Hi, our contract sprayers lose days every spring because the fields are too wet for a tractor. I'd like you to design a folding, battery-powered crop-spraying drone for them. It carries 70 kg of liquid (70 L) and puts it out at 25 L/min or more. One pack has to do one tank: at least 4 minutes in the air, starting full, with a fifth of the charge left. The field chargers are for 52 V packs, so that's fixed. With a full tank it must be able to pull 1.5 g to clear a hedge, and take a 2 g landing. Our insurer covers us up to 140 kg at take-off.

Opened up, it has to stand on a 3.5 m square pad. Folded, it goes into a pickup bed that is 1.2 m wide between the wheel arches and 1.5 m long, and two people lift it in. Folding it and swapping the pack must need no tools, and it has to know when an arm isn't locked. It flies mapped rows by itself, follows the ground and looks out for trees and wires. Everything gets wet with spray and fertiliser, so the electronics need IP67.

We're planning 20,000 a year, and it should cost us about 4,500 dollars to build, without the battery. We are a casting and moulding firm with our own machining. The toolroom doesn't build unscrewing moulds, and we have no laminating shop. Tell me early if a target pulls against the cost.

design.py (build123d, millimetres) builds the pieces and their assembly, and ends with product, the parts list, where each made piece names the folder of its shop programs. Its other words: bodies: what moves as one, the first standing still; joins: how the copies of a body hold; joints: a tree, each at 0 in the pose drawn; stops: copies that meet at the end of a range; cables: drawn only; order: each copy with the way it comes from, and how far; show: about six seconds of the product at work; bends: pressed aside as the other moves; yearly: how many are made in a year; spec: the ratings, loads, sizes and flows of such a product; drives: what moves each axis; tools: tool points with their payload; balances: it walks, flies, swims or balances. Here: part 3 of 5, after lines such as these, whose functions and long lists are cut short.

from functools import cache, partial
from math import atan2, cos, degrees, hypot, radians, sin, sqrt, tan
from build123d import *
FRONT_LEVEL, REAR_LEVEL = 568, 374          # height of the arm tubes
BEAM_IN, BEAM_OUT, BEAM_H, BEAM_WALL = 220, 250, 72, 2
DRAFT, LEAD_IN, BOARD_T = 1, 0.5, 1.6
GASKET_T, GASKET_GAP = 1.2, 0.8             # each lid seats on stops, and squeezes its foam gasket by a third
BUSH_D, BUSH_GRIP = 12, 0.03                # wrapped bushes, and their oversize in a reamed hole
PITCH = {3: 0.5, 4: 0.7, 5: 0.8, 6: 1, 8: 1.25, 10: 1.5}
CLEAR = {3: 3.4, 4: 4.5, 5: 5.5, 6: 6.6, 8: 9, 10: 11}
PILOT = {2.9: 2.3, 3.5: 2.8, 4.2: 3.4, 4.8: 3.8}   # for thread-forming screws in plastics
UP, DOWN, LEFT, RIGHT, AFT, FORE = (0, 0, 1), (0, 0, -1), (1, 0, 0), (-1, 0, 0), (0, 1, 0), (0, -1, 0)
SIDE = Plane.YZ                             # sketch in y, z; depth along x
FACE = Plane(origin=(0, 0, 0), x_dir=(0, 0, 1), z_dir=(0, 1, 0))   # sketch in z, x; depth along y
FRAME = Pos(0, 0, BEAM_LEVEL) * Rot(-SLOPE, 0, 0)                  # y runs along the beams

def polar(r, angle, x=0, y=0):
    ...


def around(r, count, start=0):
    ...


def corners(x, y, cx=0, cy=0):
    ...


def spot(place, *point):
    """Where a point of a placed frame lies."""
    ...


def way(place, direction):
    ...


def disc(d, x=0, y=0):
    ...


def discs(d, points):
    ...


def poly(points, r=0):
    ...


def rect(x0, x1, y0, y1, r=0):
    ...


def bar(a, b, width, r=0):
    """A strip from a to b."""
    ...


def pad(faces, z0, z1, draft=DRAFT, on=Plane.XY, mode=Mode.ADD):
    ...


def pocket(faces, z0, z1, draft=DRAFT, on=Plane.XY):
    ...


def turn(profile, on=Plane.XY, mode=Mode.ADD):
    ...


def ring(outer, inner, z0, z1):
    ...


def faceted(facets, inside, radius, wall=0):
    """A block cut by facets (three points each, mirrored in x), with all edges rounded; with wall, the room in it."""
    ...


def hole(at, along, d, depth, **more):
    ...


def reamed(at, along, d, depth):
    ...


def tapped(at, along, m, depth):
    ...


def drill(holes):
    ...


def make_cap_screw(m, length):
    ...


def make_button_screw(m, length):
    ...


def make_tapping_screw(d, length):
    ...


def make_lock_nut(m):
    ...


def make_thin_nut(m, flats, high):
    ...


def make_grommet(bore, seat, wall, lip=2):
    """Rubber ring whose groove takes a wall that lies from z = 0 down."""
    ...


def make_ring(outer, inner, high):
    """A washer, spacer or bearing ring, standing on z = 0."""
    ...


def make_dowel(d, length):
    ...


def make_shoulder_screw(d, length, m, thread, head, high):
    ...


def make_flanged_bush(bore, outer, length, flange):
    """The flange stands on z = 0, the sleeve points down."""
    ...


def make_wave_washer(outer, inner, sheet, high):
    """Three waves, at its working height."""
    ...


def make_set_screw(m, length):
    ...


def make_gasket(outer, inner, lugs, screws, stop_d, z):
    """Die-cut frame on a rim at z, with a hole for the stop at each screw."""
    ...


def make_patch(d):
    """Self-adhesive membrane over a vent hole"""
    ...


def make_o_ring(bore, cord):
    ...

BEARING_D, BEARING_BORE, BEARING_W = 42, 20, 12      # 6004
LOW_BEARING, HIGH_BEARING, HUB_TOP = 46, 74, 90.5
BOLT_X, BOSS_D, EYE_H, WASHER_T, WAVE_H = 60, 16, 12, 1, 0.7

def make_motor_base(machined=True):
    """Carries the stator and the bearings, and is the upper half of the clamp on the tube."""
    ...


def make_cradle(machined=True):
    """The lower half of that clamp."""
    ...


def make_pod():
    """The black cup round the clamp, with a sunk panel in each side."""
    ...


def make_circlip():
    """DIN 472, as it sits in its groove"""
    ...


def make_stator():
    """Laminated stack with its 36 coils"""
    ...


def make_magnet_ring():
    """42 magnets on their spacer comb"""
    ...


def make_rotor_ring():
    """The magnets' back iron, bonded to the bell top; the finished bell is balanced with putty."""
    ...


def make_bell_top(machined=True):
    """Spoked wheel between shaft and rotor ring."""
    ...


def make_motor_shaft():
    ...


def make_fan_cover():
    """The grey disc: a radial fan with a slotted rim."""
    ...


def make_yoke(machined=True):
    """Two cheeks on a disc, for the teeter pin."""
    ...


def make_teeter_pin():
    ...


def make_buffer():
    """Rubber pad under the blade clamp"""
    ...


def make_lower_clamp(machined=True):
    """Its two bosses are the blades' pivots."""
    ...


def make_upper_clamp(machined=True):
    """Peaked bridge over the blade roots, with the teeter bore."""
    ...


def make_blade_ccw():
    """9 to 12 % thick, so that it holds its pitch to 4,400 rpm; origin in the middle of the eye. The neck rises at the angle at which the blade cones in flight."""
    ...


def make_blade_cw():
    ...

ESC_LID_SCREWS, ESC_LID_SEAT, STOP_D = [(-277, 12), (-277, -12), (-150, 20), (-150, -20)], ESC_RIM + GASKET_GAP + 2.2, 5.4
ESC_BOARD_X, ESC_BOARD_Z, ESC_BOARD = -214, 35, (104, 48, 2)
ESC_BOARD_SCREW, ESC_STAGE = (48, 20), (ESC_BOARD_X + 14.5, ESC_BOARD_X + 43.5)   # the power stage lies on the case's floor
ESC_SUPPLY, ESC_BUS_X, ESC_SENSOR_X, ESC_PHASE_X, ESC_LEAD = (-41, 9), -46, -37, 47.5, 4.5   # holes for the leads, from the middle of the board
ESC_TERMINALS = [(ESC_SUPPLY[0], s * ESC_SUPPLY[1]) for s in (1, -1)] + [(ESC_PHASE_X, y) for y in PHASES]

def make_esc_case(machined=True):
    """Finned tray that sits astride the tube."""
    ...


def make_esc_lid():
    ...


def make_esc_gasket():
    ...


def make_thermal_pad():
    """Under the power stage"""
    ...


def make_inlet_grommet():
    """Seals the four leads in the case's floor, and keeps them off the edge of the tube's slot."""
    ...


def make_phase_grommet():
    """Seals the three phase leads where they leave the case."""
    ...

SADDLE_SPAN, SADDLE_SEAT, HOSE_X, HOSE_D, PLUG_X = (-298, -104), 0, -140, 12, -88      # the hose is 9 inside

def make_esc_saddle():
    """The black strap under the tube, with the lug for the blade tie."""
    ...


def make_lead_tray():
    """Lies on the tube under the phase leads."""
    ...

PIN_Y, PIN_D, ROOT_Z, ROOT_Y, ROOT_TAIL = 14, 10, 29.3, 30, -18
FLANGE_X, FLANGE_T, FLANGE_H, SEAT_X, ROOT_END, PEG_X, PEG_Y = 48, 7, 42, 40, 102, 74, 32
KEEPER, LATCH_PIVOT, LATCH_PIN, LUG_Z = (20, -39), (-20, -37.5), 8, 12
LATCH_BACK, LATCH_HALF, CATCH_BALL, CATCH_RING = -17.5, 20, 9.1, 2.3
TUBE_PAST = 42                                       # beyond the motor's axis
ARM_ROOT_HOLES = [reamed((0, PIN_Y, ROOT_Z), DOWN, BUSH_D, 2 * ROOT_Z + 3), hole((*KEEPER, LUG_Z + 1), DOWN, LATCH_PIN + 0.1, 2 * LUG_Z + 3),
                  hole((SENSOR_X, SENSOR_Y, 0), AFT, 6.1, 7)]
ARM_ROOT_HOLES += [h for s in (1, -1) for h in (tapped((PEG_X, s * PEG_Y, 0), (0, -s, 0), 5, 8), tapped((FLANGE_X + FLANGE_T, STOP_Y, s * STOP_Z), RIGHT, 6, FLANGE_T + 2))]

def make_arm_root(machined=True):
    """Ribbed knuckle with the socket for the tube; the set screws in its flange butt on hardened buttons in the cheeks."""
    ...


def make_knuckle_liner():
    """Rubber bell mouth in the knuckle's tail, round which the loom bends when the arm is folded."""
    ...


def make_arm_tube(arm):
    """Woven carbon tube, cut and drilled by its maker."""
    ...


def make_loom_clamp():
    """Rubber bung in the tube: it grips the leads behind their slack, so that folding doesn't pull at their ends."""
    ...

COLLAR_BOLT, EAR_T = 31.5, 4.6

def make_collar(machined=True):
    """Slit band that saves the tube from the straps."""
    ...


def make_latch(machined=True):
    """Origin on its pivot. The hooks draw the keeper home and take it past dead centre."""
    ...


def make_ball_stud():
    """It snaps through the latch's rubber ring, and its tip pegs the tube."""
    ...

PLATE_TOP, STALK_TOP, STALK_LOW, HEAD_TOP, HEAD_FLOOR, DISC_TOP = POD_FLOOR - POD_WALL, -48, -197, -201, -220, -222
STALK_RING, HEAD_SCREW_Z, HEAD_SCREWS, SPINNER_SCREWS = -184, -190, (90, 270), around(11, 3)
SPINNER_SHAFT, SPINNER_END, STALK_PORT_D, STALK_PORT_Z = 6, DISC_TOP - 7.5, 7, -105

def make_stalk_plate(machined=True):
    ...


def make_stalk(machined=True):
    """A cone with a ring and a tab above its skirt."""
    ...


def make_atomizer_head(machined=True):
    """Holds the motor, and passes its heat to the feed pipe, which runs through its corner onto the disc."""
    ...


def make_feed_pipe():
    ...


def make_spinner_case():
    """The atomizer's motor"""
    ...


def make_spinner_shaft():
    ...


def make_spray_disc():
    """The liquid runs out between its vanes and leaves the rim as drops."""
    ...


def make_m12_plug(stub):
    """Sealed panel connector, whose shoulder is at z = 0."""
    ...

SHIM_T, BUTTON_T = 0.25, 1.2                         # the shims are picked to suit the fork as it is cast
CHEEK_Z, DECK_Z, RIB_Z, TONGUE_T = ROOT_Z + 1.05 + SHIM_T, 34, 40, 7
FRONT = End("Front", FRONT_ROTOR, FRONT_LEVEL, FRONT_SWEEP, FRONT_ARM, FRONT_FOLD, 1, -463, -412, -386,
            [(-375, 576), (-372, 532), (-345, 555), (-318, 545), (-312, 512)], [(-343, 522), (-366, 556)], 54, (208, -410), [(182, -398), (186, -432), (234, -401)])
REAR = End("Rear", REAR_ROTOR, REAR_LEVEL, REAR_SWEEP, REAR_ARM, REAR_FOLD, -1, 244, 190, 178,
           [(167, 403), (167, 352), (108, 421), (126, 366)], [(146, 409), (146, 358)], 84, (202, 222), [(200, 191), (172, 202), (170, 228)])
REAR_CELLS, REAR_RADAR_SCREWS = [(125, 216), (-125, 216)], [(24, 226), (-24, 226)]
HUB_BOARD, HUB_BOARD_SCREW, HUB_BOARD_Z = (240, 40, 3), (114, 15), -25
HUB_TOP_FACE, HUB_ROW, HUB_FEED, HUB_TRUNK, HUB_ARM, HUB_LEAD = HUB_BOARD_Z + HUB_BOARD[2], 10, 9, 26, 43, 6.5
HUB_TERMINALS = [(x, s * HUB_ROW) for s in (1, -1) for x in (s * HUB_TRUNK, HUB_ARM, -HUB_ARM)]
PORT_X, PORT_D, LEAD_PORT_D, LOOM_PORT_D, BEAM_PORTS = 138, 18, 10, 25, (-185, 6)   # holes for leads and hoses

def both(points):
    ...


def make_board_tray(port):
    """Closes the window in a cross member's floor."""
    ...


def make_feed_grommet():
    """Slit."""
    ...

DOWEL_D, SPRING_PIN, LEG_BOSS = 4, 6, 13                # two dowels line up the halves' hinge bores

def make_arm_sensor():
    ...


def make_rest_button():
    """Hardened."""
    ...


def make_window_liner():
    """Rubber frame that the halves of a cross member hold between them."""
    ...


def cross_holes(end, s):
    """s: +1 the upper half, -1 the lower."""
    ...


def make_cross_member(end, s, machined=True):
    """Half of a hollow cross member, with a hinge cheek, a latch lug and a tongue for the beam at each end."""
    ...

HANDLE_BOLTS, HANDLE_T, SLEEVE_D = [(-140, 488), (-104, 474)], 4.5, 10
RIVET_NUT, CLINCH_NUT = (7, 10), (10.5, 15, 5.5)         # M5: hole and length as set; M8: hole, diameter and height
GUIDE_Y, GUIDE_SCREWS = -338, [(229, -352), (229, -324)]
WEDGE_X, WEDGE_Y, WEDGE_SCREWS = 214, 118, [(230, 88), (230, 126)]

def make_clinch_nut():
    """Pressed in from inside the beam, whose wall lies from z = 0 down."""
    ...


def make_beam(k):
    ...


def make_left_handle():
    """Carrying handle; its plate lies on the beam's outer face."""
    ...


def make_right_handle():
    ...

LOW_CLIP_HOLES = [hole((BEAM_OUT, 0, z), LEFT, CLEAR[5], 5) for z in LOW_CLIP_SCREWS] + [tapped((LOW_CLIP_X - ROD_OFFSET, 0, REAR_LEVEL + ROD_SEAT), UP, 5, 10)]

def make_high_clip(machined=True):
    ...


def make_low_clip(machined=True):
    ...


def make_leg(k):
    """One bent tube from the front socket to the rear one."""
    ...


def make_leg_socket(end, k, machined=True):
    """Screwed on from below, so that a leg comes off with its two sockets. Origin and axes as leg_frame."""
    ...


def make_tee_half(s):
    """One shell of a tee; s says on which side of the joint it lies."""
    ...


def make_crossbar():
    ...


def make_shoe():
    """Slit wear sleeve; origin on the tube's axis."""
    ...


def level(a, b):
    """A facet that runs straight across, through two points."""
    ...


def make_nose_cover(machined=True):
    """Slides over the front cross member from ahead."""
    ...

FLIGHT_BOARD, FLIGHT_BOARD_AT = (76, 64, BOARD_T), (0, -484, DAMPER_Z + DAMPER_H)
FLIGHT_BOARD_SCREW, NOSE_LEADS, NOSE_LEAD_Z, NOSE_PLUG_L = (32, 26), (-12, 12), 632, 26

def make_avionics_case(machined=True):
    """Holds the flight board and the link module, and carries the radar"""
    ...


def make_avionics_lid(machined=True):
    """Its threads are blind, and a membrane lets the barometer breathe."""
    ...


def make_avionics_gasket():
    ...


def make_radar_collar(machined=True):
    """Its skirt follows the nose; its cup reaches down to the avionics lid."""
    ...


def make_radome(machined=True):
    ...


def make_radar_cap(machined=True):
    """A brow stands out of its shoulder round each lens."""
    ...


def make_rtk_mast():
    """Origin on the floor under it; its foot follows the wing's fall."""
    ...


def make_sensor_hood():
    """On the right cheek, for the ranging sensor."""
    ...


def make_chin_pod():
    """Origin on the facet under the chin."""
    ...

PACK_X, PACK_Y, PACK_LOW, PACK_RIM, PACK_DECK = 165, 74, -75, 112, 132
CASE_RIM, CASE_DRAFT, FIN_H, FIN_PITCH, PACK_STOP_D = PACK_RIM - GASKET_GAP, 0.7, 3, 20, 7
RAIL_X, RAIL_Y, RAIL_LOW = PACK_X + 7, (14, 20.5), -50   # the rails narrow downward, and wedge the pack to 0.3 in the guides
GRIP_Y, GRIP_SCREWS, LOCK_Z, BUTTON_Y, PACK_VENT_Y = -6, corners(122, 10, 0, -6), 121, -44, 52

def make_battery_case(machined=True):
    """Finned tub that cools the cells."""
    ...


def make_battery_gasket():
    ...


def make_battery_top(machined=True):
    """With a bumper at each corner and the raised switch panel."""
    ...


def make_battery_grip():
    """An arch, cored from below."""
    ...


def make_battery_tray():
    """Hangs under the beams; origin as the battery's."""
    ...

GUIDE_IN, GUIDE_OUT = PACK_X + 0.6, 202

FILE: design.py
GUIDE_HOLES = [hole((x, y - GUIDE_Y, BEAM_H / 2), UP, CLEAR[5], 6) for x, y in GUIDE_SCREWS] + [tapped((GUIDE_OUT, 0, LOCK_Z), RIGHT, 10, 23)]


def make_battery_guide(machined=True):
    """Origin as the battery's; a hollow post with a foot on the beam, and a flared channel for the pack's rails."""
    low, high = (RAIL_Y[1] + 0.3 - (CASE_RIM - z) * tan(radians(CASE_DRAFT)) for z in (-30, PACK_RIM))
    channel = [(low, -30), (high, PACK_RIM), (high + 6, 143)]
    side = lambda w: poly([(-34 + w, -28 + w), (34 - w, -28 + w), (44 - w, 60), (47 - w, 112), (24 - w / 2, 141 - w), (w / 2 - 24, 141 - w), (w - 47, 112), (w - 44, 60)], 9 - w)
    with BuildPart() as guide:
        pad(side(0), GUIDE_IN, GUIDE_OUT, 8, SIDE)
        pocket(side(2.8), GUIDE_IN, GUIDE_OUT - 2.8, 8, SIDE)
        with BuildPart():
            pad([poly([(s * (y - 1.2), z) for y, z in channel] + [(s * (y + 2.2), z) for y, z in reversed(channel)]) for s in (1, -1)], GUIDE_OUT - 2, GUIDE_IN, 0.8, SIDE)
            pad(side(1), GUIDE_IN, GUIDE_OUT, 8, SIDE, Mode.INTERSECT)
        pocket(poly(both(channel)), GUIDE_IN, RAIL_X + 1, on=SIDE)
        pocket(rect(-17, 17, 46, 100, 4), GUIDE_OUT, GUIDE_OUT - 1, 10, SIDE)
        pad(rect(-26, 26, BEAM_H / 2 - 0.28, BEAM_H / 2 + 4), GUIDE_OUT - 1, 237, 0.8, SIDE)
        with BuildPart():
            pad([rect(y - 1.6, y + 1.6, BEAM_H / 2 + 2, 90) for y in (24, -24)], GUIDE_OUT - 1, 237, on=SIDE)
            pad(poly([(BEAM_H / 2, 190), (BEAM_H / 2, 236), (44, 236), (88, GUIDE_OUT), (88, 190)]), -40, 40, 0, FACE, Mode.INTERSECT)
        pad(disc(17, 0, LOCK_Z), GUIDE_OUT - 2, GUIDE_OUT - 20, on=SIDE)
        pocket(disc(8.2, 0, LOCK_Z), GUIDE_OUT, GUIDE_IN, 0.5, SIDE)
        if machined:
            drill(GUIDE_HOLES)
    return guide.part


def make_index_plunger():
    """Locks the battery in; its flange is at z = 0."""
    with BuildPart() as plunger:
        turn([(0, -41), (2, -41), (2.5, -40.5), (2.5, -36), (4, -36), (4, -18), (5, -18), (5, 0), (7.5, 0), (7.5, 3), (3, 3), (3, 6), (9, 6), (9, 11), (0, 12)])
    return plunger.part


# ---------------------------------------------------------------- tank; sizes as in the aircraft
TANK_WALL, TANK_TOP, TANK_LEDGE, NECK_Y, NECK_D, NECK_TOP = 3, 676, 422, 110, 162, 696
TANK_BLEND, NECK_BLEND, NECK_TRIM = 6, 2, NECK_TOP - 1.4      # the blown neck is trimmed under its ring, and the strainer lies on it
LID_THREAD, LID_PITCH, PIPE_PITCH = 170, 3, 2           # the threads in plastics are cut, not moulded
TANK_DRAFT = 1.2                                        # away from the parting through the neck
FALL = tan(radians(TANK_DRAFT))
PUMP_AT, PUMP_LEAN, SUMP_FACE = (0, -147, 137), 117.6, -42
PUMPS = Pos(*PUMP_AT) * Rot(PUMP_LEAN, 0, 0)            # z points out of the sump's front face, y runs up it
SHOULDER_X, SHOULDER_Z = 204, 560                       # the crease along each side
TANK_TAPER = 36                                         # sump and shoulder narrow to the rear
SUMP_BACK, SUMP_EDGE, KEEL_Y = ((0, 146, 200), (0, 152, 440)), 30, 65
SUMP_GIRTH, SUMP_Y = [(0, 112), (70, 112), (133, 182), (139, 440)], -6   # the sump's fullest section, in x and z
SUMP_PARTING = SUMP_Y - SUMP_EDGE * tan(radians(TANK_TAPER / 2))
TROUGH_KEEL, TROUGH_CHINE, TROUGH_EDGE = (0, 208), (178, 360), 20     # a V-shaped trough hangs between the beams
TROUGH_ENDS = [((0, -90, 200), (0, -96, 440)), ((0, 174, 200), (0, 178, 440))]   # they lead in past the side load cells and the rear cross member
TAIL_Y, TAIL_FLOOR, TAIL_TOP = 396, 442, 606            # the tail overhangs the rear cross member, and drains forward
LEVEL_AT, SCOOP_FLOOR = (0, -150), 624


def crowned(y, z, s):
    """A top (s = 1) or bottom face that falls away to both sides of the parting."""
    return [level((0, y, z), (0, y + d, z - s * abs(d) * FALL)) for d in (100, -100)]


def bellied(x, z0, z1, lean=0):
    return [((x, NECK_Y, z0), (x - lean, NECK_Y, z1), (x - abs(d) * FALL, NECK_Y + d, z0)) for d in (100, -100)]


def tapered(girth, y, *angles):
    """Facets through the sides of a section at y, which close in to the rear at each angle; a negative one closes to the front."""
    facets = []
    for (x0, z0), (x1, z1) in zip(girth, girth[1:]):
        for angle in angles:
            x, z = polar(100 * tan(radians(angle)), degrees(atan2(z1 - z0, x1 - x0)) + 90, x0, z0)
            facets.append(((x0, y, z0), (x1, y, z1), (x, y + 100, z)))
    return facets


TANK_FRONT = level(spot(FRAME, 0, -256, 0), spot(FRAME, 0, -256, 100))
TAIL_FACETS = [*tapered([(189, TAIL_FLOOR), (202, SHOULDER_Z), (194, TANK_TOP)], 222, TANK_TAPER), level((0, 240, TAIL_FLOOR), (0, TAIL_Y, TAIL_FLOOR + 6)),
               level((0, TAIL_Y, TAIL_FLOOR), (0, TAIL_Y, TAIL_TOP)), level((0, TAIL_Y, TAIL_TOP), (0, 248, TANK_TOP))]
SHOULDER_FACETS = [*crowned(NECK_Y, TANK_TOP, 1), *bellied(SHOULDER_X, SHOULDER_Z, TANK_TOP, 14), TANK_FRONT, *TAIL_FACETS, ((198, -45, 590), (188, -45, 676), (174, -220, 590)),
                   ((187, -40, 673), (174, -210, 642), (90, -190, 670)), *bellied(SHOULDER_X, SHOULDER_Z, 476, 22), ((202, 10, 562), (174, -220, 612), (180, 10, 480)),
                   level((0, -240, 470), (0, 200, TAIL_FLOOR))]
BELLY_FACETS = [*crowned(KEEL_Y, TANK_LEDGE, -1), *bellied(182, 440, 600), level(spot(FRAME, 0, -255, 0), spot(FRAME, 0, -255, 100)), level((0, 238, 440), (0, 241, 600)),
                ((178, -120, 440), (178, -20, 600), (132, -250, 440)), level((0, 0, 606), (0, 1, 606))]
SUMP_FACETS = [level(spot(PUMPS, 0, 0, SUMP_FACE), spot(PUMPS, 0, 100, SUMP_FACE)), *tapered(SUMP_GIRTH, SUMP_Y, -TANK_DRAFT, TANK_TAPER),
               level(*SUMP_BACK), level((0, 0, 470), (0, 1, 470)), level(spot(FRAME, 0, -250, 0), spot(FRAME, 0, -250, 100))]
TROUGH_FACETS = [*tapered([TROUGH_KEEL, TROUGH_CHINE], SUMP_PARTING, -TANK_DRAFT, TANK_DRAFT), *bellied(*TROUGH_CHINE, TANK_LEDGE),
                 *[level(*end) for end in TROUGH_ENDS], level((0, 0, 520), (0, 1, 520))]


def scoop(floor, back, half):
    """A U-shaped step in the tank's top, open to the front; back and half are taken at its floor."""
    return [level((0, -100, floor), (0, -200, floor - 4)), level((0, back, floor), (0, back + 20, floor + 30)), level((0, 0, 760), (0, 1, 760)), level((0, -320, 0), (0, -320, 1)),
            ((half - 34, back, floor), (half - 28, back + 20, floor + 30), (half, back - 34, floor)), ((half, back - 34, floor), (half + 16, back - 34, floor + 30), (half + 12, -220, floor))]


SCOOPS = [scoop(651, -66, 70), scoop(SCOOP_FLOOR, -108, 54)]
LEVEL_SEAT = SCOOP_FLOOR + (LEVEL_AT[1] + 100) * 0.04
LEVEL_FRAME = Plane((*LEVEL_AT, LEVEL_SEAT), x_dir=LEFT, z_dir=(0, -0.04, 1))
TANK_HOLES = [hole(spot(PUMPS, 0, 0, SUMP_FACE), way(PUMPS, DOWN), 24, 6), hole(LEVEL_FRAME.origin, -LEVEL_FRAME.z_dir, 24, 6)]


def creases(shape):
    """The edges at which two faces meet at an angle."""
    sides = {}
    for face in shape.faces():
        for edge in face.edges():
            sides.setdefault(edge, []).append(face)
    return [edge for edge, (a, *b) in sides.items() if b and a.normal_at(edge @ 0.5).get_angle(b[0].normal_at(edge @ 0.5)) > 2]


def tank_belly(wall):
    return faceted(BELLY_FACETS, (0, 0, 520), 20, wall)


@cache
def tank_body(wall=0):
    with BuildPart() as body:
        add([faceted(SUMP_FACETS, (0, -60, 300), SUMP_EDGE, wall), faceted(TROUGH_FACETS, (0, 40, 400), TROUGH_EDGE, wall)])
        fillet(creases(body.part), 2 * TANK_BLEND + wall)
        add([faceted(SHOULDER_FACETS, (0, 50, 620), 24, wall), tank_belly(wall)])
        fillet(creases(body.part), TANK_BLEND + wall)
        add([faceted(facets, (0, -200, 700), 18, -wall) for facets in SCOOPS], mode=Mode.SUBTRACT)
        fillet(creases(body.part), TANK_BLEND - wall)
        pad(disc(NECK_D - 2 * wall, 0, NECK_Y), TANK_TOP - 20, NECK_TRIM, 0)
        fillet([edge for edge in creases(body.part) if edge.center().Z < NECK_TRIM - 1], NECK_BLEND + wall)
    return body.part


def make_tank():
    """Holds 70 L, with air under its roof and in its neck."""
    with BuildPart() as tank:
        add(tank_body())
        add(tank_body(TANK_WALL), mode=Mode.SUBTRACT)
        drill(TANK_HOLES)
    return tank.part


LID_D, LID_LOW, LID_TOP, FILLER_D = 208, TANK_TOP + 1, 702, 50      # origin on the floor under the neck
RING_LOW, LID_SKIRT, LID_DECK = TANK_TOP + NECK_BLEND, LID_LOW + 9, LID_TOP - 2.8
FLAP_PIN, FLAP_OPEN, PLUG_D = (-52, LID_TOP + 6), 184.5, 46
VENT_Y, VENT_D, PROBE_L = 42, 8, 385                                # the vent lies above the liquid, under the flap's tail
LID_HOLES = [hole((-16, *FLAP_PIN), LEFT, 2.9, 34)]
FLAP_HOLES = [hole((-9, *FLAP_PIN), LEFT, 3.2, 20)]


def make_neck_ring(machined=True):
    """Welded round the neck."""
    with BuildPart() as collar:
        turn([(NECK_D / 2 + 0.17, RING_LOW), (LID_THREAD / 2 + 0.4, RING_LOW), (LID_THREAD / 2 + 0.2, NECK_TOP), (NECK_D / 2, NECK_TOP)])
        if machined:
            turn(ring(LID_THREAD + 2, LID_THREAD, LID_SKIRT - 2, NECK_TOP), mode=Mode.SUBTRACT)
    return collar.part


def make_lid(machined=True):
    r, deck, bore, outer = LID_D / 2, LID_DECK, LID_THREAD / 2, LID_THREAD / 2 + 3.4
    with BuildPart() as lid:
        turn([(r, LID_LOW), (r - 0.8, LID_TOP - 4), (r - 4.5, LID_TOP), (FILLER_D / 2, LID_TOP), (FILLER_D / 2 + 0.1, deck), (bore, deck), (bore, LID_SKIRT), (outer, LID_SKIRT),
              (outer + 0.3, deck), (r - 5.6, deck), (r - 3.4, LID_TOP - 5.2), (r - 2.6, LID_LOW)])
        pad([rect(k * 9, k * 13, FLAP_PIN[0] - 5, FLAP_PIN[0] + 5, 1) for k in (1, -1)], LID_TOP, FLAP_PIN[1] + 5)
        pocket(disc(VENT_D, 0, VENT_Y), LID_TOP, deck, 0)
        if machined:
            drill(LID_HOLES)
    return lid.part


def make_flap(machined=True):
    """Its plug goes into the rubber rim of the filler hole, which seals it and holds it shut."""
    outline = lambda w: poly([(-16 + w, -44 + w), (16 - w, -44 + w), (36 - w, -14), (36 - w, 14), (17 - w, 60 - w), (w - 17, 60 - w), (w - 36, 14), (w - 36, -14)], 14 - w)
    with BuildPart() as flap:
        pad(outline(0), LID_TOP, LID_TOP + 8, 3)
        pocket(outline(2.2), LID_TOP, LID_TOP + 5.8, 3)
        turn([(20.8, LID_TOP + 6), (PLUG_D / 2 + 0.1, LID_TOP + 6), (PLUG_D / 2 - 0.05, LID_TOP - 4), (21, LID_TOP - 4)])
        pad([rect(k * 4.6, k * 8.6, FLAP_PIN[0] - 4, -42.5) for k in (1, -1)], LID_TOP + 1.8, FLAP_PIN[1] + 4)
        pocket(rect(-9, 9, 32, 50, 3), LID_TOP + 8, LID_TOP + 7.3, 3)
        pocket([rect(k * 16, k * 32, VENT_Y - 6, VENT_Y + 4) for k in (1, -1)], LID_TOP, LID_TOP + 2, 3)
        if machined:
            drill(FLAP_HOLES)
    return flap.part


def make_vent_valve():
    """Lets air in as the pumps draw, and shuts against a splash."""
    r, wall = VENT_D / 2, LID_TOP - LID_DECK
    with BuildPart() as valve:
        turn([(0, 3), (r + 1, 3), (r + 3, 1.5), (r + 3, 0), (r, 0), (r, -wall), (r + 0.8, -wall), (r - 1, -wall - 4), (0, -wall - 4)])
    return valve.part


def make_fill_strainer():
    """Mesh basket in the neck"""
    with BuildPart() as basket:
        turn([(80.5, NECK_TRIM + 0.1), (80.5, NECK_TRIM + 1.3), (76, NECK_TRIM + 1.3), (66, 590.6), (0, 590.6), (0, 590), (66.6, 590), (76.6, NECK_TRIM + 0.1)])
    return basket.part


def make_level_sensor():
    with BuildPart() as sensor:
        turn([(0, -PROBE_L), (5, -PROBE_L), (5, -12), (9.4, -9), (9.4, 2), (22, 2), (22, 24), (20, 26), (0, 26)])
        pad(disc(10, 12, 0), -20, -32, 0, FACE)
    return sensor.part


def ledge_level(y):
    return TANK_LEDGE + abs(y - KEEL_Y) * FALL


SIDE_CELL_Y, SIDE_CELL_REACH, CUSHION, SEAT_LIP, SEAT_D = -122, 68, 4, 10, 54    # the tank lies in four rubber seats


def make_side_cell():
    """Cantilever load cell."""
    seat = ledge_level(SIDE_CELL_Y) - CUSHION - HANDLE_BOLTS[0][1]
    with BuildPart() as cell:
        pad(rect(-14, 0, -11, 47), seat - 20, 10, 0)
        pad(rect(-78, -14, 6, 30), seat - 20, seat - 4, 0)
        pad(disc(18, -SIDE_CELL_REACH, 18), seat - 4, seat, 0)
        pad(rect(-78, -38, -1, 37, 3), seat - 2.5, seat, 0)
        pocket([disc(9, seat - 12, x) for x in (-30, -38, -46)], 0, 40, 0, FACE)
        pocket([disc(6, y, z) for y in (0, 36) for z in (0, -14)], 0, -14, 0, SIDE)
    return cell.part


def make_rear_cell():
    """Button load cell on an M6 stud"""
    high = ledge_level(REAR_CELLS[0][1]) - CUSHION - REAR_LEVEL - DECK_Z
    with BuildPart() as cell:
        turn([(0, -9), (3, -9), (3, 0), (15, 0), (15, high - 5), (9, high - 4), (9, high - 2.5), (SEAT_D / 2, high - 2.5), (SEAT_D / 2, high), (0, high)])
    return cell.part


def make_seat(outline, x, y):
    """Its lip follows the tank's rounded edge at x, y."""
    with BuildPart() as seat:
        pad(outline, 0, CUSHION + SEAT_LIP, 2)
        add(tank_belly(0.2).moved(Pos(-x, -y, CUSHION - ledge_level(y))), mode=Mode.SUBTRACT)
    return seat.part


def make_side_seat(k):
    return make_seat(rect(-8 * k, 29 * k, -18, 18, 3), k * (BEAM_IN - SIDE_CELL_REACH), SIDE_CELL_Y)


def make_rear_seat():
    return make_seat(disc(SEAT_D - 1), *REAR_CELLS[0])


def make_tank_wedge():
    """Guides the tank in; origin on the beam's top face, x from the middle of its width."""
    crest = lambda w: poly([(-58 + 1.4 * w, -1), (-28 + w / 2, 36 - w), (56 - w, 16 - w), (58 - w, -1)])
    with BuildPart() as wedge:
        pad(rect(-26, 26, -57, 57), 0, 40, 2)
        pad(crest(0), -40, 40, 0, SIDE, Mode.INTERSECT)
        with BuildPart(mode=Mode.SUBTRACT):
            pad(rect(-23.5, 23.5, -57, 57), 0, 40, 2)
            pad(crest(2.5), -40, 40, 0, SIDE, Mode.INTERSECT)
        wells = [(k * (x - WEDGE_X), y - WEDGE_Y) for x, y in WEDGE_SCREWS for k in (1, -1)]
        with BuildPart():
            pad(discs(16.5, wells), 40, 0)
            pad(crest(1), -40, 40, 0, SIDE, Mode.INTERSECT)
        pocket(discs(11.6, wells), 40, 3)
        pocket(discs(CLEAR[5], wells), 3, 0, 0)
    return wedge.part


def make_rear_radar():
    """Hangs behind the rear cross member, under the tank's tail; origin on that member's top"""
    with BuildPart() as radar:
        pad(rect(-34, 34, -8, 24), 0, 4, 0)
        pad(rect(-74, 16, -60, 60, 10), 22, 48, 0, FACE)
        pocket(discs(CLEAR[4], [(24, 0), (-24, 0)]), 4, 0, 0)
    return radar.part


# ---------------------------------------------------------------- pumps
PLATE_FACE, BRACKET_AT, BRACKET_SEAT = SUMP_FACE + 3, (66, 46), -26
TEE_D, TEE_ARM, TEE_ARM_D, TEE_MOUTH, SPIGOT_D = 38, 34, 24, 31, 16
TEE_THREAD, CAP_MOUTH, NUT_MOUTH, GLAND = 12, TEE_MOUTH - 9.5, TEE_ARM - 9.5, 3.2
VOLUTE_X, VOLUTE_FACE, CUTWATER, CUP_END, CAN_END, CAN_D = 49, 58, 17.2, 86, 102, 52
SEAL_BORE, SEAL_LEAD, SEAL_LEAD_ANGLE, SEAL_SHOULDER = 36, 1, 20, 0.8   # the cup's shoulder pushes the O-ring past the volute's lead-in
PUMP_SCREWS, TEE_ARMS = around(21.8, 4, 45), Plane((0, 0, 0), x_dir=UP, z_dir=LEFT)
SPRAY_BOX_Y, SPRAY_BOARD, SPRAY_BOARD_X, METER_X = 250, (76, 52, BOARD_T), -40, 52
SPRAY_BOARD_SCREW, SPRAY_LEADS, SPRAY_LEAD_D = (33, 21), (-10, 10), 5
SPRAY_BOARD_SCREWS, SPRAY_LID_SCREWS = corners(*SPRAY_BOARD_SCREW, SPRAY_BOARD_X), corners(44, 26, SPRAY_BOARD_X)
METER_SCREWS = [(METER_X, 24), (METER_X, -24)]


def make_pump_plate():
    """Welded on the sump; carries the outlet and the two bracket bosses."""
    x, y = BRACKET_AT
    with BuildPart() as plate:
        pad(poly([(-24, -19), (24, -19), (x + 9, y - 10), (x + 9, y + 9), (-x - 9, y + 9), (-x - 9, y - 10)], 6), SUMP_FACE, PLATE_FACE)
        pad(disc(31), PLATE_FACE, -22)
        pad(discs(10, both([BRACKET_AT])), PLATE_FACE, BRACKET_SEAT)
        pocket(disc(24), SUMP_FACE, -22, 0.5)
        pocket(discs(PILOT[4.2], both([BRACKET_AT])), BRACKET_SEAT, PLATE_FACE - 1, 0.5)
    return plate.part


def make_filter_tee():
    with BuildPart() as tee:
        turn([(0, PLATE_FACE), (TEE_D / 2, PLATE_FACE), (TEE_D / 2, TEE_MOUTH), (0, TEE_MOUTH)])
        pad(disc(TEE_ARM_D), -TEE_ARM, TEE_ARM, 0, TEE_ARMS)
        turn([(0, PLATE_FACE), (15.55, PLATE_FACE), (15.2, -20), (13, -20), (13, -18), (15.2, -18), (15.7, TEE_MOUTH), (0, TEE_MOUTH)], mode=Mode.SUBTRACT)
        for k in (1, -1):
            turn([(0, 0), (7.8, 0), (8.1, k * (TEE_ARM - GLAND)), (9.8, k * (TEE_ARM - GLAND)), (9.85, k * TEE_ARM), (0, k * TEE_ARM)], TEE_ARMS, Mode.SUBTRACT)
    return tee.part


def make_filter_screen():
    with BuildPart() as screen:
        turn([(12.5, -18), (14.8, -18), (14.8, -15), (13, -15), (13, TEE_MOUTH + 1.5), (12.5, TEE_MOUTH + 1.5)])
    return screen.part


def make_filter_cap():
    with BuildPart() as cap:
        pad(disc(TEE_D + 6), CAP_MOUTH, TEE_MOUTH + 4.5)
        pad([bar(polar(20, a), polar(27, a), 3.6) for a in range(0, 360, 60)], CAP_MOUTH, TEE_MOUTH + 4, 2)
        pocket(disc(TEE_D), CAP_MOUTH, TEE_MOUTH + 1.5, 0)
    return cap.part


def make_union_nut():
    """Shuts the O-ring's gland round the pump's inlet; z is the pump's axis."""
    with BuildPart() as nut:
        pad(disc(TEE_ARM_D + 7), NUT_MOUTH, TEE_ARM + 3)
        pad([bar(polar(14, a), polar(19.5, a), 2.6) for a in range(0, 360, 30)], NUT_MOUTH, TEE_ARM + 2.5, 2)
        pocket(disc(TEE_ARM_D), NUT_MOUTH, TEE_ARM, 0)
        pocket(disc(SPIGOT_D + 0.4), TEE_ARM, TEE_ARM + 3, 0)
    return nut.part


def make_volute():
    """z is the pump's axis; the outlet points along y."""
    mouth = SEAL_BORE + 2 * SEAL_LEAD * tan(radians(SEAL_LEAD_ANGLE))
    with BuildPart() as volute:
        for z in (41, VOLUTE_FACE):
            pad(disc(41.4), VOLUTE_X, z)
        pad(discs(8, PUMP_SCREWS), VOLUTE_X, VOLUTE_FACE)
        pad(disc(SPIGOT_D), 41, 24, 0.5)
        turn([(0, 17), (6, 17), (6, 26), (4.7, 26), (4.7, 33), (5.2, 33), (4.6, 39), (0, 39)], Plane((0, 0, VOLUTE_X), z_dir=AFT))
        pocket(disc(mouth), VOLUTE_FACE, VOLUTE_FACE - SEAL_LEAD, SEAL_LEAD_ANGLE)
        pocket(disc(SEAL_BORE), VOLUTE_FACE - SEAL_LEAD, 54.5)
        rims = volute.edges().filter_by(GeomType.CIRCLE).filter_by(lambda e: abs(e.radius - SEAL_BORE / 2) < SEAL_LEAD).group_by(Axis.Z)
        fillet(rims[-1] + rims[-2], 0.3)
        pocket((disc(35.6) & rect(-20, 20, -20, CUTWATER)).face(), 54.5, 43.5)
        pocket(disc(12), 43.5, 24, 0.5)
        pocket(disc(7.2, VOLUTE_X, 0), 39, 15, 0.5, FACE)
        pocket(discs(CLEAR[3], PUMP_SCREWS), VOLUTE_FACE, VOLUTE_X, 0.6)
        pocket(discs(6, PUMP_SCREWS), 40, VOLUTE_X)
    return volute.part


BUSH_NOSE, THRUST_T, THRUST_PLAY = 52.5, 1, 0.1         # the front bush stands proud of the hub, so that only carbon runs on the thrust washer
THRUST_Z = BUSH_NOSE - THRUST_PLAY - THRUST_T
RETAINER_T, RETAINER_GROOVE, RETAINER_W = 0.4, 3.8, 0.5   # DIN 471, 4 x 0.4


def make_pump_spindle():
    with BuildPart() as spindle:
        turn([(0, CUP_END - 37), (1.6, CUP_END - 37), (2, CUP_END - 36), (2, CUP_END + 5), (0, CUP_END + 5)])
        turn(ring(5, RETAINER_GROOVE, THRUST_Z - RETAINER_T, THRUST_Z - RETAINER_T + RETAINER_W), mode=Mode.SUBTRACT)
    return spindle.part


def make_spindle_retainer():
    """DIN 471, as it sits in its groove."""
    with BuildPart() as clip:
        pad([disc(5.6), rect(1, 4.1, -2.1, 2.1, 0.8)], 0, RETAINER_T, 0)
        pocket([disc(RETAINER_GROOVE), rect(0, 5, -0.25, 0.25), *discs(1, [(3, 1.15), (3, -1.15)])], 0, RETAINER_T, 0)
    return clip.part


def make_pump_cup():
    """Keeps the liquid from the stator; it is moulded over the spindle."""
    z, shoulder = VOLUTE_FACE, SEAL_BORE / 2 - 0.05
    with BuildPart() as cup:
        turn([(CAN_D / 2, z), (CAN_D / 2 - 0.1, z + 2.2), (12.2, z + 2.2), (11.95, CUP_END), (4.2, CUP_END), (4, CUP_END + 7), (0, CUP_END + 7), (0, CUP_END - 2),
              (10.5, CUP_END - 2), (10.75, z), (15, z), (15.05, z - 2.5), (16.75, z - 2.5), (16.8, z - SEAL_SHOULDER), (shoulder - 0.05, z - SEAL_SHOULDER), (shoulder, z)])
        pocket(discs(CLEAR[3], PUMP_SCREWS), z, z + 3, 0)
        add(make_pump_spindle(), mode=Mode.SUBTRACT)
    return cup.part


MAGNET_Z, MAGNET_FLAT = 64, 4.4                         # the magnet sits on a shoulder, and drives by a flat
PUMP_BUSH = (6, 4, 10)                                  # carbon, one in each end of the hub; they bear running dry
IMPELLER_HOLES = [reamed((0, 0, CUP_END - 2.3), DOWN, PUMP_BUSH[0], 33)]


def make_impeller(machined=True):
    """Its three holes ease the thrust toward the inlet, and cool the magnet."""
    with BuildPart() as impeller:
        pad(disc(33), 53, 55)
        pocket(discs(2.5, around(8.5, 3, 45)), 53, 55, 2)
        pad([bar(polar(6, a), polar(16, a + 35), 1.6) for a in range(0, 360, 60)], 53, 44.5)
        pad(disc(10.3), 55, CUP_END - 2.3, 0.5)
        pocket(rect(MAGNET_FLAT - 0.2, 8, -6, 6), CUP_END - 2.3, MAGNET_Z, 0.5)
        for z in (53, CUP_END - 2.3):
            pocket(disc(PUMP_BUSH[0] - 0.5), z, 68)
        if machined:
            drill(IMPELLER_HOLES)
    return impeller.part


def make_pump_magnet():
    with BuildPart() as magnet:
        pad(disc(19.6), MAGNET_Z, MAGNET_Z + 18, 0)
        pocket((disc(10.08) & rect(-6, MAGNET_FLAT, -6, 6)).face(), MAGNET_Z, MAGNET_Z + 18, 0.5)
    return magnet.part


def make_pump_stator():
    with BuildPart() as stator:
        turn(ring(35, 24.4, MAGNET_Z, MAGNET_Z + 18))
        pad([bar(polar(13, a), polar(17, a), 5) for a in range(0, 360, 40)], 61, 85, 0)
    return stator.part


def make_pump_can():
    z = VOLUTE_FACE + 2.2
    with BuildPart() as can:
        turn([(0, z), (CAN_D / 2, z), (CAN_D / 2 - 0.7, CAN_END - 1.5), (CAN_D / 2 - 2.2, CAN_END), (0, CAN_END)])
        pocket(disc(CAN_D - 4.6), z, CAN_END - 3)
        pad(discs(7.4, PUMP_SCREWS), CAN_END - 2.5, z, 0.6)
        pad([bar(polar(17.5, a), polar(24.6, a), 2.4) for a in range(0, 360, 90)], CAN_END - 2.5, 64, 0.6)
        pocket(discs(PILOT[2.9] + 0.1, PUMP_SCREWS), z, z + 10, 0.6)
        pocket(discs(4.2, PUMP_SCREWS), CAN_END, z + 13, 0.5)
        pocket([bar(polar(16, a), polar(28, a), 2.6) for a in range(45, 360, 90)], CAN_END, CAN_END - 1.2, 3)
        pocket(disc(6, 8, 8), CAN_END, CAN_END - 4, 0)
    return can.part


BAND_BOLT = 33
BRACKET_HOLES = [hole((0, BRACKET_AT[1], BRACKET_SEAT), UP, CLEAR[4], 5), hole((0, -BAND_BOLT, 6), DOWN, CLEAR[3], 12)]


def make_pump_bracket(machined=True):
    """A slit band round the can, with a foot; origin on the pump's axis."""
    y, z = BRACKET_AT[1], BRACKET_SEAT + 1.9
    with BuildPart() as bracket:
        for s in (1, -1):
            pad([disc(CAN_D + 6), bar((y + 8, z), (14, z), 3.8), bar((y - 8, z), (y - 8, -4), 3.2), bar((y - 8, -4), (26, 6), 3.2), disc(3.6, y - 8, -4)], 0, s * 5.5, on=SIDE)
            pad([rect(-BAND_BOLT - 4.5, -27, k * 0.6, k * EAR_T, 1) for k in (1, -1)], 0, s * 5, 0.5, SIDE)
        for s in (1, -1):
            turn([(0, 0), (CAN_D / 2 - 0.1, 0), (CAN_D / 2 + 0.05, s * 5.5), (0, s * 5.5)], SIDE, Mode.SUBTRACT)
        pocket(poly([(-0.6, 0), (-0.7, 6), (0.7, 6), (0.6, 0), (0.7, -6), (-0.7, -6)]), -20, -42, 0, FACE)
        if machined:
            drill(BRACKET_HOLES)
    return bracket.part


SPRAY_RIM, SPRAY_BOARD_Z = SUMP_FACE + 36, SUMP_FACE + 10
SPRAY_LID, TANK_PLUG = SPRAY_RIM + GASKET_GAP, (SPRAY_BOARD_X - 50.46, 0, SUMP_FACE + 25)
SPRAY_BOX_HOLES = [hole(TANK_PLUG, LEFT, 12.1, 5)]


def box_outline(inset=0):
    return rect(SPRAY_BOARD_X - 50.7 + inset, SPRAY_BOARD_X + 50.7 - inset, inset - 32.7, 32.7 - inset, 6 - 0.7 * inset)


def make_spray_box(machined=True):
    """Welded on the sump, for the spray board and the flow meter."""
    x = SPRAY_BOARD_X
    with BuildPart() as box:
        pad(rect(x - 51.7, METER_X + 26, -33.7, 33.7, 6), SUMP_FACE, PLATE_FACE)
        pad(box_outline(), PLATE_FACE, SPRAY_RIM)
        pocket(box_outline(3.1), SPRAY_RIM, PLATE_FACE)
        pad(discs(9.2, SPRAY_LID_SCREWS), PLATE_FACE, SPRAY_RIM)
        pad(discs(6.6, SPRAY_BOARD_SCREWS) + discs(8, METER_SCREWS), PLATE_FACE, SPRAY_BOARD_Z)
        pocket(discs(PILOT[2.9] + 0.1, SPRAY_LID_SCREWS), SPRAY_RIM, SPRAY_RIM - 10, 0.6)
        pocket(discs(5, SPRAY_LID_SCREWS), SUMP_FACE, SPRAY_RIM - 13)
        pocket(discs(PILOT[2.9], SPRAY_BOARD_SCREWS + METER_SCREWS), SPRAY_BOARD_Z, SUMP_FACE + 1, 0.6)
        pocket([rect(x - 17, x + 17, s * 27, s * 35) for s in (1, -1)], SPRAY_RIM, SPRAY_RIM - 10, 2)
        if machined:
            drill(SPRAY_BOX_HOLES)
    return box.part


def make_box_grommet():
    """Slit."""
    with BuildPart() as grommet:
        pad(rect(-17, 17, -2.5, 2.5), SPRAY_RIM, SPRAY_RIM - 10, 2)
        pad([rect(-19, 19, s * 1.5, s * 3) for s in (1, -1)], SPRAY_RIM, SPRAY_RIM - 10, 0)
        pocket([disc(SPRAY_LEAD_D, SPRAY_RIM - 5, x) for x in SPRAY_LEADS], -3, 3, 0, FACE)
    return grommet.part

def make_box_gasket():
    return make_gasket(box_outline(0.5), box_outline(3.1), discs(8.4, SPRAY_LID_SCREWS), SPRAY_LID_SCREWS, STOP_D, SPRAY_RIM)


def make_spray_lid():
    with BuildPart() as lid:
        pad(box_outline(0.5), SPRAY_LID, SPRAY_LID + 2.4)
        pad(discs(STOP_D, SPRAY_LID_SCREWS), SPRAY_LID, SPRAY_RIM)
        pocket(discs(CLEAR[3], SPRAY_LID_SCREWS), SPRAY_RIM, SPRAY_LID + 3, 0)
    return lid.part


def make_flow_meter():
    """Two channels"""
    z = SPRAY_BOARD_Z
    with BuildPart() as meter:
        pad(rect(METER_X - 6, METER_X + 6, -30, 30, 2), z, z + 2.5, 0)
        pad(rect(METER_X - 24, METER_X + 24, -18, 18, 4), z, z + 24, 0)
        pad([disc(14, z + 12, METER_X + d) for d in (14, -14)], -32, 32, 0, FACE)
        pocket([disc(8, z + 12, METER_X + d) for d in (14, -14)], -32, 32, 0, FACE)
        pocket(discs(CLEAR[3], METER_SCREWS), z, z + 3, 0)
    return meter.part


SOCKET_PEG, FLIGHT_PEG, SPRAY_PEG = 3, (0, 26.2), (-28.7, 0)   # of the Micro-Fit supply sockets


def make_board(size, screws, d=0, holes=(), slots=()):
    """A bare circuit board about its middle, with the holes for its screws, and for its heavy leads or its socket's peg. A slot takes both leads of one pole of the battery."""
    with BuildPart() as board:
        pad(rect(-size[0] / 2, size[0] / 2, -size[1] / 2, size[1] / 2), 0, size[2], 0)
        pocket(discs(3.2, corners(*screws)) + discs(d, holes), 0, size[2], 0)
        for y in slots:
            pocket([rect(-HUB_FEED, HUB_FEED, y - d / 2, y + d / 2), disc(d, HUB_FEED, y), disc(d, -HUB_FEED, y)], 0, size[2], 0)
    return board.part


# ---------------------------------------------------------------- the list of pieces
PIECES, MAKERS = {}, {}
CAST, FORGED, NYLON, PUMP_PP = "aluminium A380", "aluminium 6061-T6", "PA6-GF30", "PP-GF30"
BLACK, COATED, GREY_COAT = "#232325 plastic", "#262628 paint", "#b4b6ba paint"
PALE, MID_GREY, DARK_GREY, WHITE, STEEL = "#b9babd plastic", "#8f939b plastic", "#5e5f62 plastic", "#c2c3c5 plastic", "stainless steel"


def made(name, maker, material, finish, **more):
    PIECES[name], MAKERS[name] = {"folder": name.lower().replace(" ", "_"), "material": material, "finish": finish, **more}, maker


def bought(name, maker, sold_as, **more):
    PIECES[name], MAKERS[name] = {"bought": sold_as, **more}, maker


def thread(d, start, end, male=False, pitch=None):
    return {"male": male, "d": d, "pitch": pitch or PITCH[d], "from": list(start), "to": list(end)}


def taps(holes):
    return [thread(h["tap"], h["at"], Vector(h["at"]) + Vector(h["along"]) * h["tap_depth"]) for h in holes if "tap" in h]


def standard(name):
    """Enters a screw or nut by its standard's name, and gives the name of the piece.
    Machine screws that have no lock nut carry a thread-locking patch, which that name leaves out"""
    kind, size = name.split()
    title, maker = {"ISO4762": ("Cap screw", make_cap_screw), "ISO7380": ("Button screw", make_button_screw), "TAPPING": ("Tapping screw", make_tapping_screw),
                    "ISO10511": ("Lock nut", make_lock_nut), "ISO4026": ("Set screw", make_set_screw)}[kind]
    bought(f"{title} {size}", partial(maker, *map(float, size.lstrip("M").split("x"))), name, finish=STEEL)
    return f"{title} {size}"


made("Motor base", make_motor_base, CAST, COATED)
made("Cradle", make_cradle, CAST, COATED)
made("Pod", make_pod, NYLON, BLACK)
made("Rotor ring", make_rotor_ring, "mild steel S235", GREY_COAT)
made("Bell top", make_bell_top, CAST, COATED)
made("Motor shaft", make_motor_shaft, "alloy steel 42CrMo4", "blackened steel")
made("Fan cover", make_fan_cover, NYLON, MID_GREY)
made("Yoke", make_yoke, CAST, COATED)
made("Lower clamp", make_lower_clamp, FORGED, "#262628 anodised")
made("Upper clamp", make_upper_clamp, FORGED, "#262628 anodised")
made("Blade ccw", make_blade_ccw, NYLON, BLACK)     # glass-filled nylon
made("Blade cw", make_blade_cw, NYLON, BLACK)
made("Controller case", make_esc_case, CAST, GREY_COAT)
made("Controller lid", make_esc_lid, "PC-ABS V0", PALE)
made("Controller saddle", make_esc_saddle, NYLON, BLACK)
made("Controller board", partial(make_board, ESC_BOARD, ESC_BOARD_SCREW, ESC_LEAD, ESC_TERMINALS), "FR4", "green")
made("Lead tray", make_lead_tray, NYLON, BLACK)
made("Arm root", make_arm_root, CAST, COATED, threads=taps(ARM_ROOT_HOLES))
made("Collar", make_collar, NYLON, BLACK)
made("Latch", make_latch, CAST, COATED)
made("Stalk plate", make_stalk_plate, CAST, COATED)
made("Stalk", make_stalk, NYLON, BLACK)
made("Atomizer head", make_atomizer_head, CAST, COATED)
made("Spray disc", make_spray_disc, PUMP_PP, BLACK)
for end in (FRONT, REAR):
    made(f"{end.name} upper member", partial(make_cross_member, end, 1), CAST, COATED)
    made(f"{end.name} lower member", partial(make_cross_member, end, -1), CAST, COATED, threads=taps(cross_holes(end, -1)))
    made(f"{end.name} board tray", partial(make_board_tray, end is FRONT), NYLON, BLACK)
    bought(f"{end.name} arm tube", partial(make_arm_tube, end.arm), f"carbon fibre tube 52 x 48 x {end.arm + TUBE_PAST - SEAT_X}, drilled", material="carbon fibre",
           finish="#2b2b2d plastic", grams=round(0.48 * end.arm))
for k, side in ((1, "Left"), (-1, "Right")):
    made(f"{side} beam", partial(make_beam, k), "aluminium 6061-T6", COATED)
    made(f"{side} leg", partial(make_leg, k), "aluminium 6061-T6", COATED)
    made(f"{side} front socket", partial(make_leg_socket, FRONT, k), CAST, COATED)
    made(f"{side} rear socket", partial(make_leg_socket, REAR, k), CAST, COATED)
made("Left handle", make_left_handle, NYLON, BLACK)
made("Right handle", make_right_handle, NYLON, BLACK)
made("High clip", make_high_clip, NYLON, BLACK)
made("Low clip", make_low_clip, NYLON, BLACK, threads=taps(LOW_CLIP_HOLES))
made("Tee shell A", partial(make_tee_half, 1), NYLON, BLACK)
made("Tee shell B", partial(make_tee_half, -1), NYLON, BLACK)
made("Crossbar", make_crossbar, "aluminium 6061-T6", COATED)
made("Shoe", make_shoe, "TPU", BLACK)
made("Distribution board", partial(make_board, HUB_BOARD, HUB_BOARD_SCREW, HUB_LEAD, HUB_TERMINALS, (HUB_ROW, -HUB_ROW)), "FR4", "green")
made("Nose cover", make_nose_cover, "ASA", PALE)
made("Avionics case", make_avionics_case, CAST, COATED)
made("Avionics lid", make_avionics_lid, CAST, COATED)
made("Flight board", partial(make_board, FLIGHT_BOARD, FLIGHT_BOARD_SCREW, SOCKET_PEG, [FLIGHT_PEG]), "FR4", "green")
made("Radar collar", make_radar_collar, "ASA", PALE)
made("Radome", make_radome, "ASA", MID_GREY)
made("Radar cap", make_radar_cap, "ASA", MID_GREY)
made("Antenna mast", make_rtk_mast, "ASA", PALE)
made("Sensor hood", make_sensor_hood, "ASA", PALE)
made("Chin pod", make_chin_pod, "ASA", MID_GREY)
made("Battery case", make_battery_case, CAST, "#5e5f62 paint")
made("Battery top", make_battery_top, "PC-ABS V0", DARK_GREY)
made("Battery grip", make_battery_grip, NYLON, "#747578 plastic")
made("Battery tray", make_battery_tray, NYLON, BLACK)
made("Battery guide", make_battery_guide, NYLON, BLACK, threads=taps(GUIDE_HOLES))
made("Tank", make_tank, "HDPE", WHITE)
made("Neck ring", make_neck_ring, "HDPE", WHITE, threads=[thread(LID_THREAD, (0, 0, NECK_TOP), (0, 0, LID_SKIRT), True, LID_PITCH)])
made("Tank lid", make_lid, "PP", "#9fa1a5 plastic", threads=[thread(LID_THREAD, (0, 0, LID_SKIRT), (0, 0, NECK_TOP), False, LID_PITCH)])
made("Filler flap", make_flap, "PP", "#f08a45 plastic")
made("Left seat", partial(make_side_seat, 1), "rubber EPDM", "black rubber")
made("Right seat", partial(make_side_seat, -1), "rubber EPDM", "black rubber")
made("Rear seat", make_rear_seat, "rubber EPDM", "black rubber")
made("Tank wedge", make_tank_wedge, NYLON, BLACK)
made("Pump plate", make_pump_plate, "HDPE", WHITE)
made("Filter tee", make_filter_tee, "HDPE", BLACK, threads=[thread(TEE_D, (0, 0, TEE_MOUTH), (0, 0, TEE_MOUTH - TEE_THREAD), True, PIPE_PITCH)]
     + [thread(TEE_ARM_D, (k * TEE_ARM, 0, 0), (k * (TEE_ARM - TEE_THREAD), 0, 0), True, PIPE_PITCH) for k in (1, -1)])
made("Filter cap", make_filter_cap, PUMP_PP, BLACK, threads=[thread(TEE_D, (0, 0, CAP_MOUTH), (0, 0, TEE_MOUTH), False, PIPE_PITCH)])
made("Union nut", make_union_nut, PUMP_PP, BLACK, threads=[thread(TEE_ARM_D, (0, 0, NUT_MOUTH), (0, 0, TEE_ARM), False, PIPE_PITCH)])
made("Volute", make_volute, PUMP_PP, BLACK)
made("Pump cup", make_pump_cup, PUMP_PP, BLACK)
made("Impeller", make_impeller, PUMP_PP, BLACK)
made("Pump can", make_pump_can, NYLON, BLACK)
made("Pump bracket", make_pump_bracket, NYLON, BLACK)
made("Spray box", make_spray_box, "HDPE", WHITE)
made("Spray box lid", make_spray_lid, "PP", BLACK)
made("Spray board", partial(make_board, SPRAY_BOARD, SPRAY_BOARD_SCREW, SOCKET_PEG, [SPRAY_PEG]), "FR4", "green")

ROTOR_MOTOR, PUMP_MOTOR = "frameless outrunner motor 155 x 25, 65 rpm/V, 52 V, 5200 W at the shaft, 9400 W for 10 s", "frameless wet-rotor motor 35 x 18, 52 V 160 W"
SPINNER, GIMBAL = "sealed brushless motor with built-in driver and square shaft end, 36 x 70, 52 V 500 W", "pilot camera on a servo gimbal, 12 V 3 W"
bought("Stator", make_stator, ROTOR_MOTOR, material="electrical steel", finish="copper", grams=1950)
bought("Magnet ring", make_magnet_ring, ROTOR_MOTOR, material="NdFeB", finish="nickel", grams=190)
bought("Bearing inner ring", partial(make_ring, 27, BEARING_BORE, BEARING_W), "BEARING 6004")
bought("Bearing outer ring", partial(make_ring, BEARING_D, 27.2, BEARING_W), "BEARING 6004")
bought("Inner spacer", partial(make_ring, 25, 20.2, HIGH_BEARING - LOW_BEARING - BEARING_W), "spacer sleeve 20.2 x 25 x 16", material="steel", finish="steel")
bought("Outer spacer", partial(make_ring, 41.8, 37, HIGH_BEARING - LOW_BEARING - BEARING_W), "spacer sleeve 37 x 41.8 x 16", material="aluminium", finish="aluminium")
bought("Circlip", make_circlip, "internal circlip DIN 472 42 x 1.75", material="spring steel", finish="blackened steel", flexible=True)
bought("Shaft washer", partial(make_ring, 24, 8.4, 2), "large washer ISO 7093 M8", material=STEEL, finish=STEEL)
bought("Teeter buffer", make_buffer, "rubber buffer 12 x 10", material="rubber EPDM", finish="black rubber")
bought("Teeter bush", partial(make_flanged_bush, 10, BUSH_D + BUSH_GRIP, 17, 18), "flanged composite bush 10 x 12 x 17, flange 18", material="bronze", finish="bronze")
bought("Teeter pin", make_teeter_pin, "shoulder bolt 10 x 50, M8, with flat-sided head, 12.9, zinc flake", material="zinc steel", finish="zinc steel",
       threads=[thread(8, (0, 0, -50), (0, 0, -63), True)])
bought("Blade washer", partial(make_ring, 30, 16.2, WASHER_T), "PTFE washer 16 x 30 x 1", material="PTFE", finish="black plastic")
bought("Blade spring", partial(make_wave_washer, 30, 17, 0.3, WAVE_H), "wave spring washer 30 x 17 x 0.3, 2 high when free, 80 N", material=STEEL, finish=STEEL, flexible=True)
bought("Hinge pin", partial(make_shoulder_screw, PIN_D, 2 * RIB_Z, 8, 13, 16, 7), "shoulder screw 10 x 80, M8, ISO 7379, 12.9, zinc flake", material="zinc steel", finish="zinc steel",
       threads=[thread(8, (0, 0, -80), (0, 0, -93), True)])
bought("Hinge bush", partial(make_flanged_bush, PIN_D, BUSH_D + BUSH_GRIP, 12, 18), "flanged composite bush 10 x 12 x 12, flange 18", material="bronze", finish="bronze")
bought("Keeper pin", partial(make_dowel, LATCH_PIN, 2 * LATCH_HALF), "ISO2338 8x40", finish=STEEL)
bought("Latch pin", partial(make_shoulder_screw, LATCH_PIN, 2 * LATCH_HALF, 6, 11, 13, 5.5), "shoulder screw 8 x 40, M6, ISO 7379, 12.9, zinc flake", material="zinc steel", finish="zinc steel",
       threads=[thread(6, (0, 0, -40), (0, 0, -51), True)])
bought("Ball stud", make_ball_stud, "ball stud 8, M5 x 8", material=STEEL, finish=STEEL, threads=[thread(5, (0, 0, 0), (0, 0, -8), True)])
bought("Catch ring", partial(make_ring, 12, 6.8, 4), "rubber ring 6.8 x 12 x 4, 70 Shore A", material="rubber EPDM", finish="black rubber")
bought("Arm sensor", make_arm_sensor, "potted Hall switch 3.3 V, 6 x 12", material="PBT", finish=BLACK, grams=3)
bought("Arm magnet", partial(make_dowel, 6, 3), "MAGNET 6x3")
bought("Phase grommet", make_phase_grommet, "three-way cable grommet 27 x 12", material="rubber EPDM", finish="#b9babd rubber")
bought("Loom clamp", make_loom_clamp, "seven-way rubber cable clamp 48 x 8", material="rubber EPDM", finish="black rubber")
bought("Feed grommet", make_feed_grommet, "five-way cable grommet 36 x 36", material="rubber EPDM", finish="black rubber")
bought("Box grommet", make_box_grommet, "two-way cable grommet 34 x 10", material="rubber EPDM", finish="black rubber")
bought("Inlet grommet", make_inlet_grommet, "four-way cable grommet 22 x 28", material="rubber EPDM", finish="black rubber")
for piece, maker in (("Controller gasket", make_esc_gasket), ("Avionics gasket", make_avionics_gasket), ("Battery gasket", make_battery_gasket), ("Box gasket", make_box_gasket)):
    bought(piece, maker, f"die-cut gasket of closed-cell silicone foam, {GASKET_T} thick, for the {piece.split()[0].lower()}", material="foam", finish="#9a9b9e rubber")
bought("Vent membrane", partial(make_patch, 14), "self-adhesive vent membrane 14 on polyester backing, IP68", material="PET", finish="white plastic")
bought("Thermal pad", make_thermal_pad, "thermal pad 29 x 45 x 1.25, 6 W/mK", material="silicone", finish="grey rubber")
bought("Atomizer motor", make_spinner_case, SPINNER, material="aluminium", finish="black paint", grams=330,
       threads=[thread(3, (x, y, HEAD_FLOOR + 2.5), (x, y, HEAD_FLOOR + 9)) for x, y in SPINNER_SCREWS])
bought("Atomizer shaft", make_spinner_shaft, SPINNER, material=STEEL, finish=STEEL, grams=9, threads=[thread(3, (0, 0, SPINNER_END), (0, 0, SPINNER_END + 8))])
bought("Atomizer seal", partial(make_o_ring, 47, 5), "O-ring 47 x 5", material="silicone", finish="#e8642c rubber")
bought("Stalk washer", partial(make_ring, 18, 6.4, 1.6), "large washer ISO 7093 M6", material=STEEL, finish=STEEL)
bought("Hose clamp", partial(make_ring, HOSE_D + 0.6, HOSE_D - 0.4, 5), "stepless ear clamp 12 x 5", material=STEEL, finish=STEEL)
bought("Feed pipe", make_feed_pipe, "hose nipple 9, bore 7, tail 8 x 21", material="stainless steel 316", finish=STEEL)
M12_PLUG = "M12 L-coded panel connector with plug, 4 poles, 63 V 16 A"
bought("Atomizer plug", partial(make_m12_plug, 4), M12_PLUG, material="PA6", finish=BLACK, grams=25)
bought("Tank plug", partial(make_m12_plug, 7), f"{M12_PLUG}, threaded", material="PA6", finish=BLACK, grams=25, threads=[thread(12, (0, 0, 0), (0, 0, 7), True, 1)])
bought("Plug nut", partial(make_thin_nut, 12, 15, 3), "connector panel nut M12 x 1, 15 x 3", material="brass", finish="nickel", threads=[thread(12, (0, 0, 0), (0, 0, 3), False, 1)])
bought("Rivet nut M5", partial(make_ring, RIVET_NUT[0], 5, RIVET_NUT[1]), "blind rivet nut M5, flush head", material=STEEL, finish=STEEL, threads=[thread(5, (0, 0, 0), (0, 0, RIVET_NUT[1]))])
bought("Clinch nut M8", make_clinch_nut, "self-clinching nut M8 for sheet of 1.4 or more, class 10", material="zinc steel", finish="zinc steel", threads=[thread(8, (0, 0, -1.4), (0, 0, CLINCH_NUT[2]))])
bought("Spring pin", partial(make_ring, SPRING_PIN + 0.04, 3.6, 12), "slotted spring pin ISO 8752 6 x 12", material=STEEL, finish=STEEL)
bought("Member dowel", partial(make_dowel, DOWEL_D, 12), "ISO2338 4x12", finish=STEEL)
bought("Rest button", make_rest_button, "rest button 8, stem 4, hardened 56 HRC", material="stainless steel 420", finish=STEEL)
bought("Hinge shim", partial(make_ring, 16, 10.1, SHIM_T), "shim ring DIN 988 10 x 16 x 0.25", material=STEEL, finish=STEEL)
bought("Knuckle liner", make_knuckle_liner, "rubber bell-mouth bush 38 x 42", material="rubber EPDM", finish="black rubber")
bought("Window liner", make_window_liner, "rectangular cable grommet 32 x 30", material="rubber EPDM", finish="black rubber")
bought("Crossbar sleeve", partial(make_ring, 6, 4.3, 23), "spacer sleeve 4.3 x 6 x 23", material="aluminium", finish="aluminium")
bought("Crush sleeve", partial(make_ring, SLEEVE_D, 6.4, BEAM_OUT - BEAM_IN - BEAM_WALL), "spacer sleeve 6.4 x 10 x 28", material="aluminium", finish="aluminium")
for piece, bore, seat, wall in (("Port grommet", HOSE_D + 1, PORT_D, DECK_Z - CHEEK_Z), ("Deck grommet", 5.5, LEAD_PORT_D, 3.2), ("Wall grommet", 6, LEAD_PORT_D, 2.2), ("Stalk grommet", 5, STALK_PORT_D, 2.8)):
    bought(piece, partial(make_grommet, bore, seat, wall, 1.5), f"cable grommet {bore} x {seat} x {wall:.1f}", material="rubber EPDM", finish="black rubber")
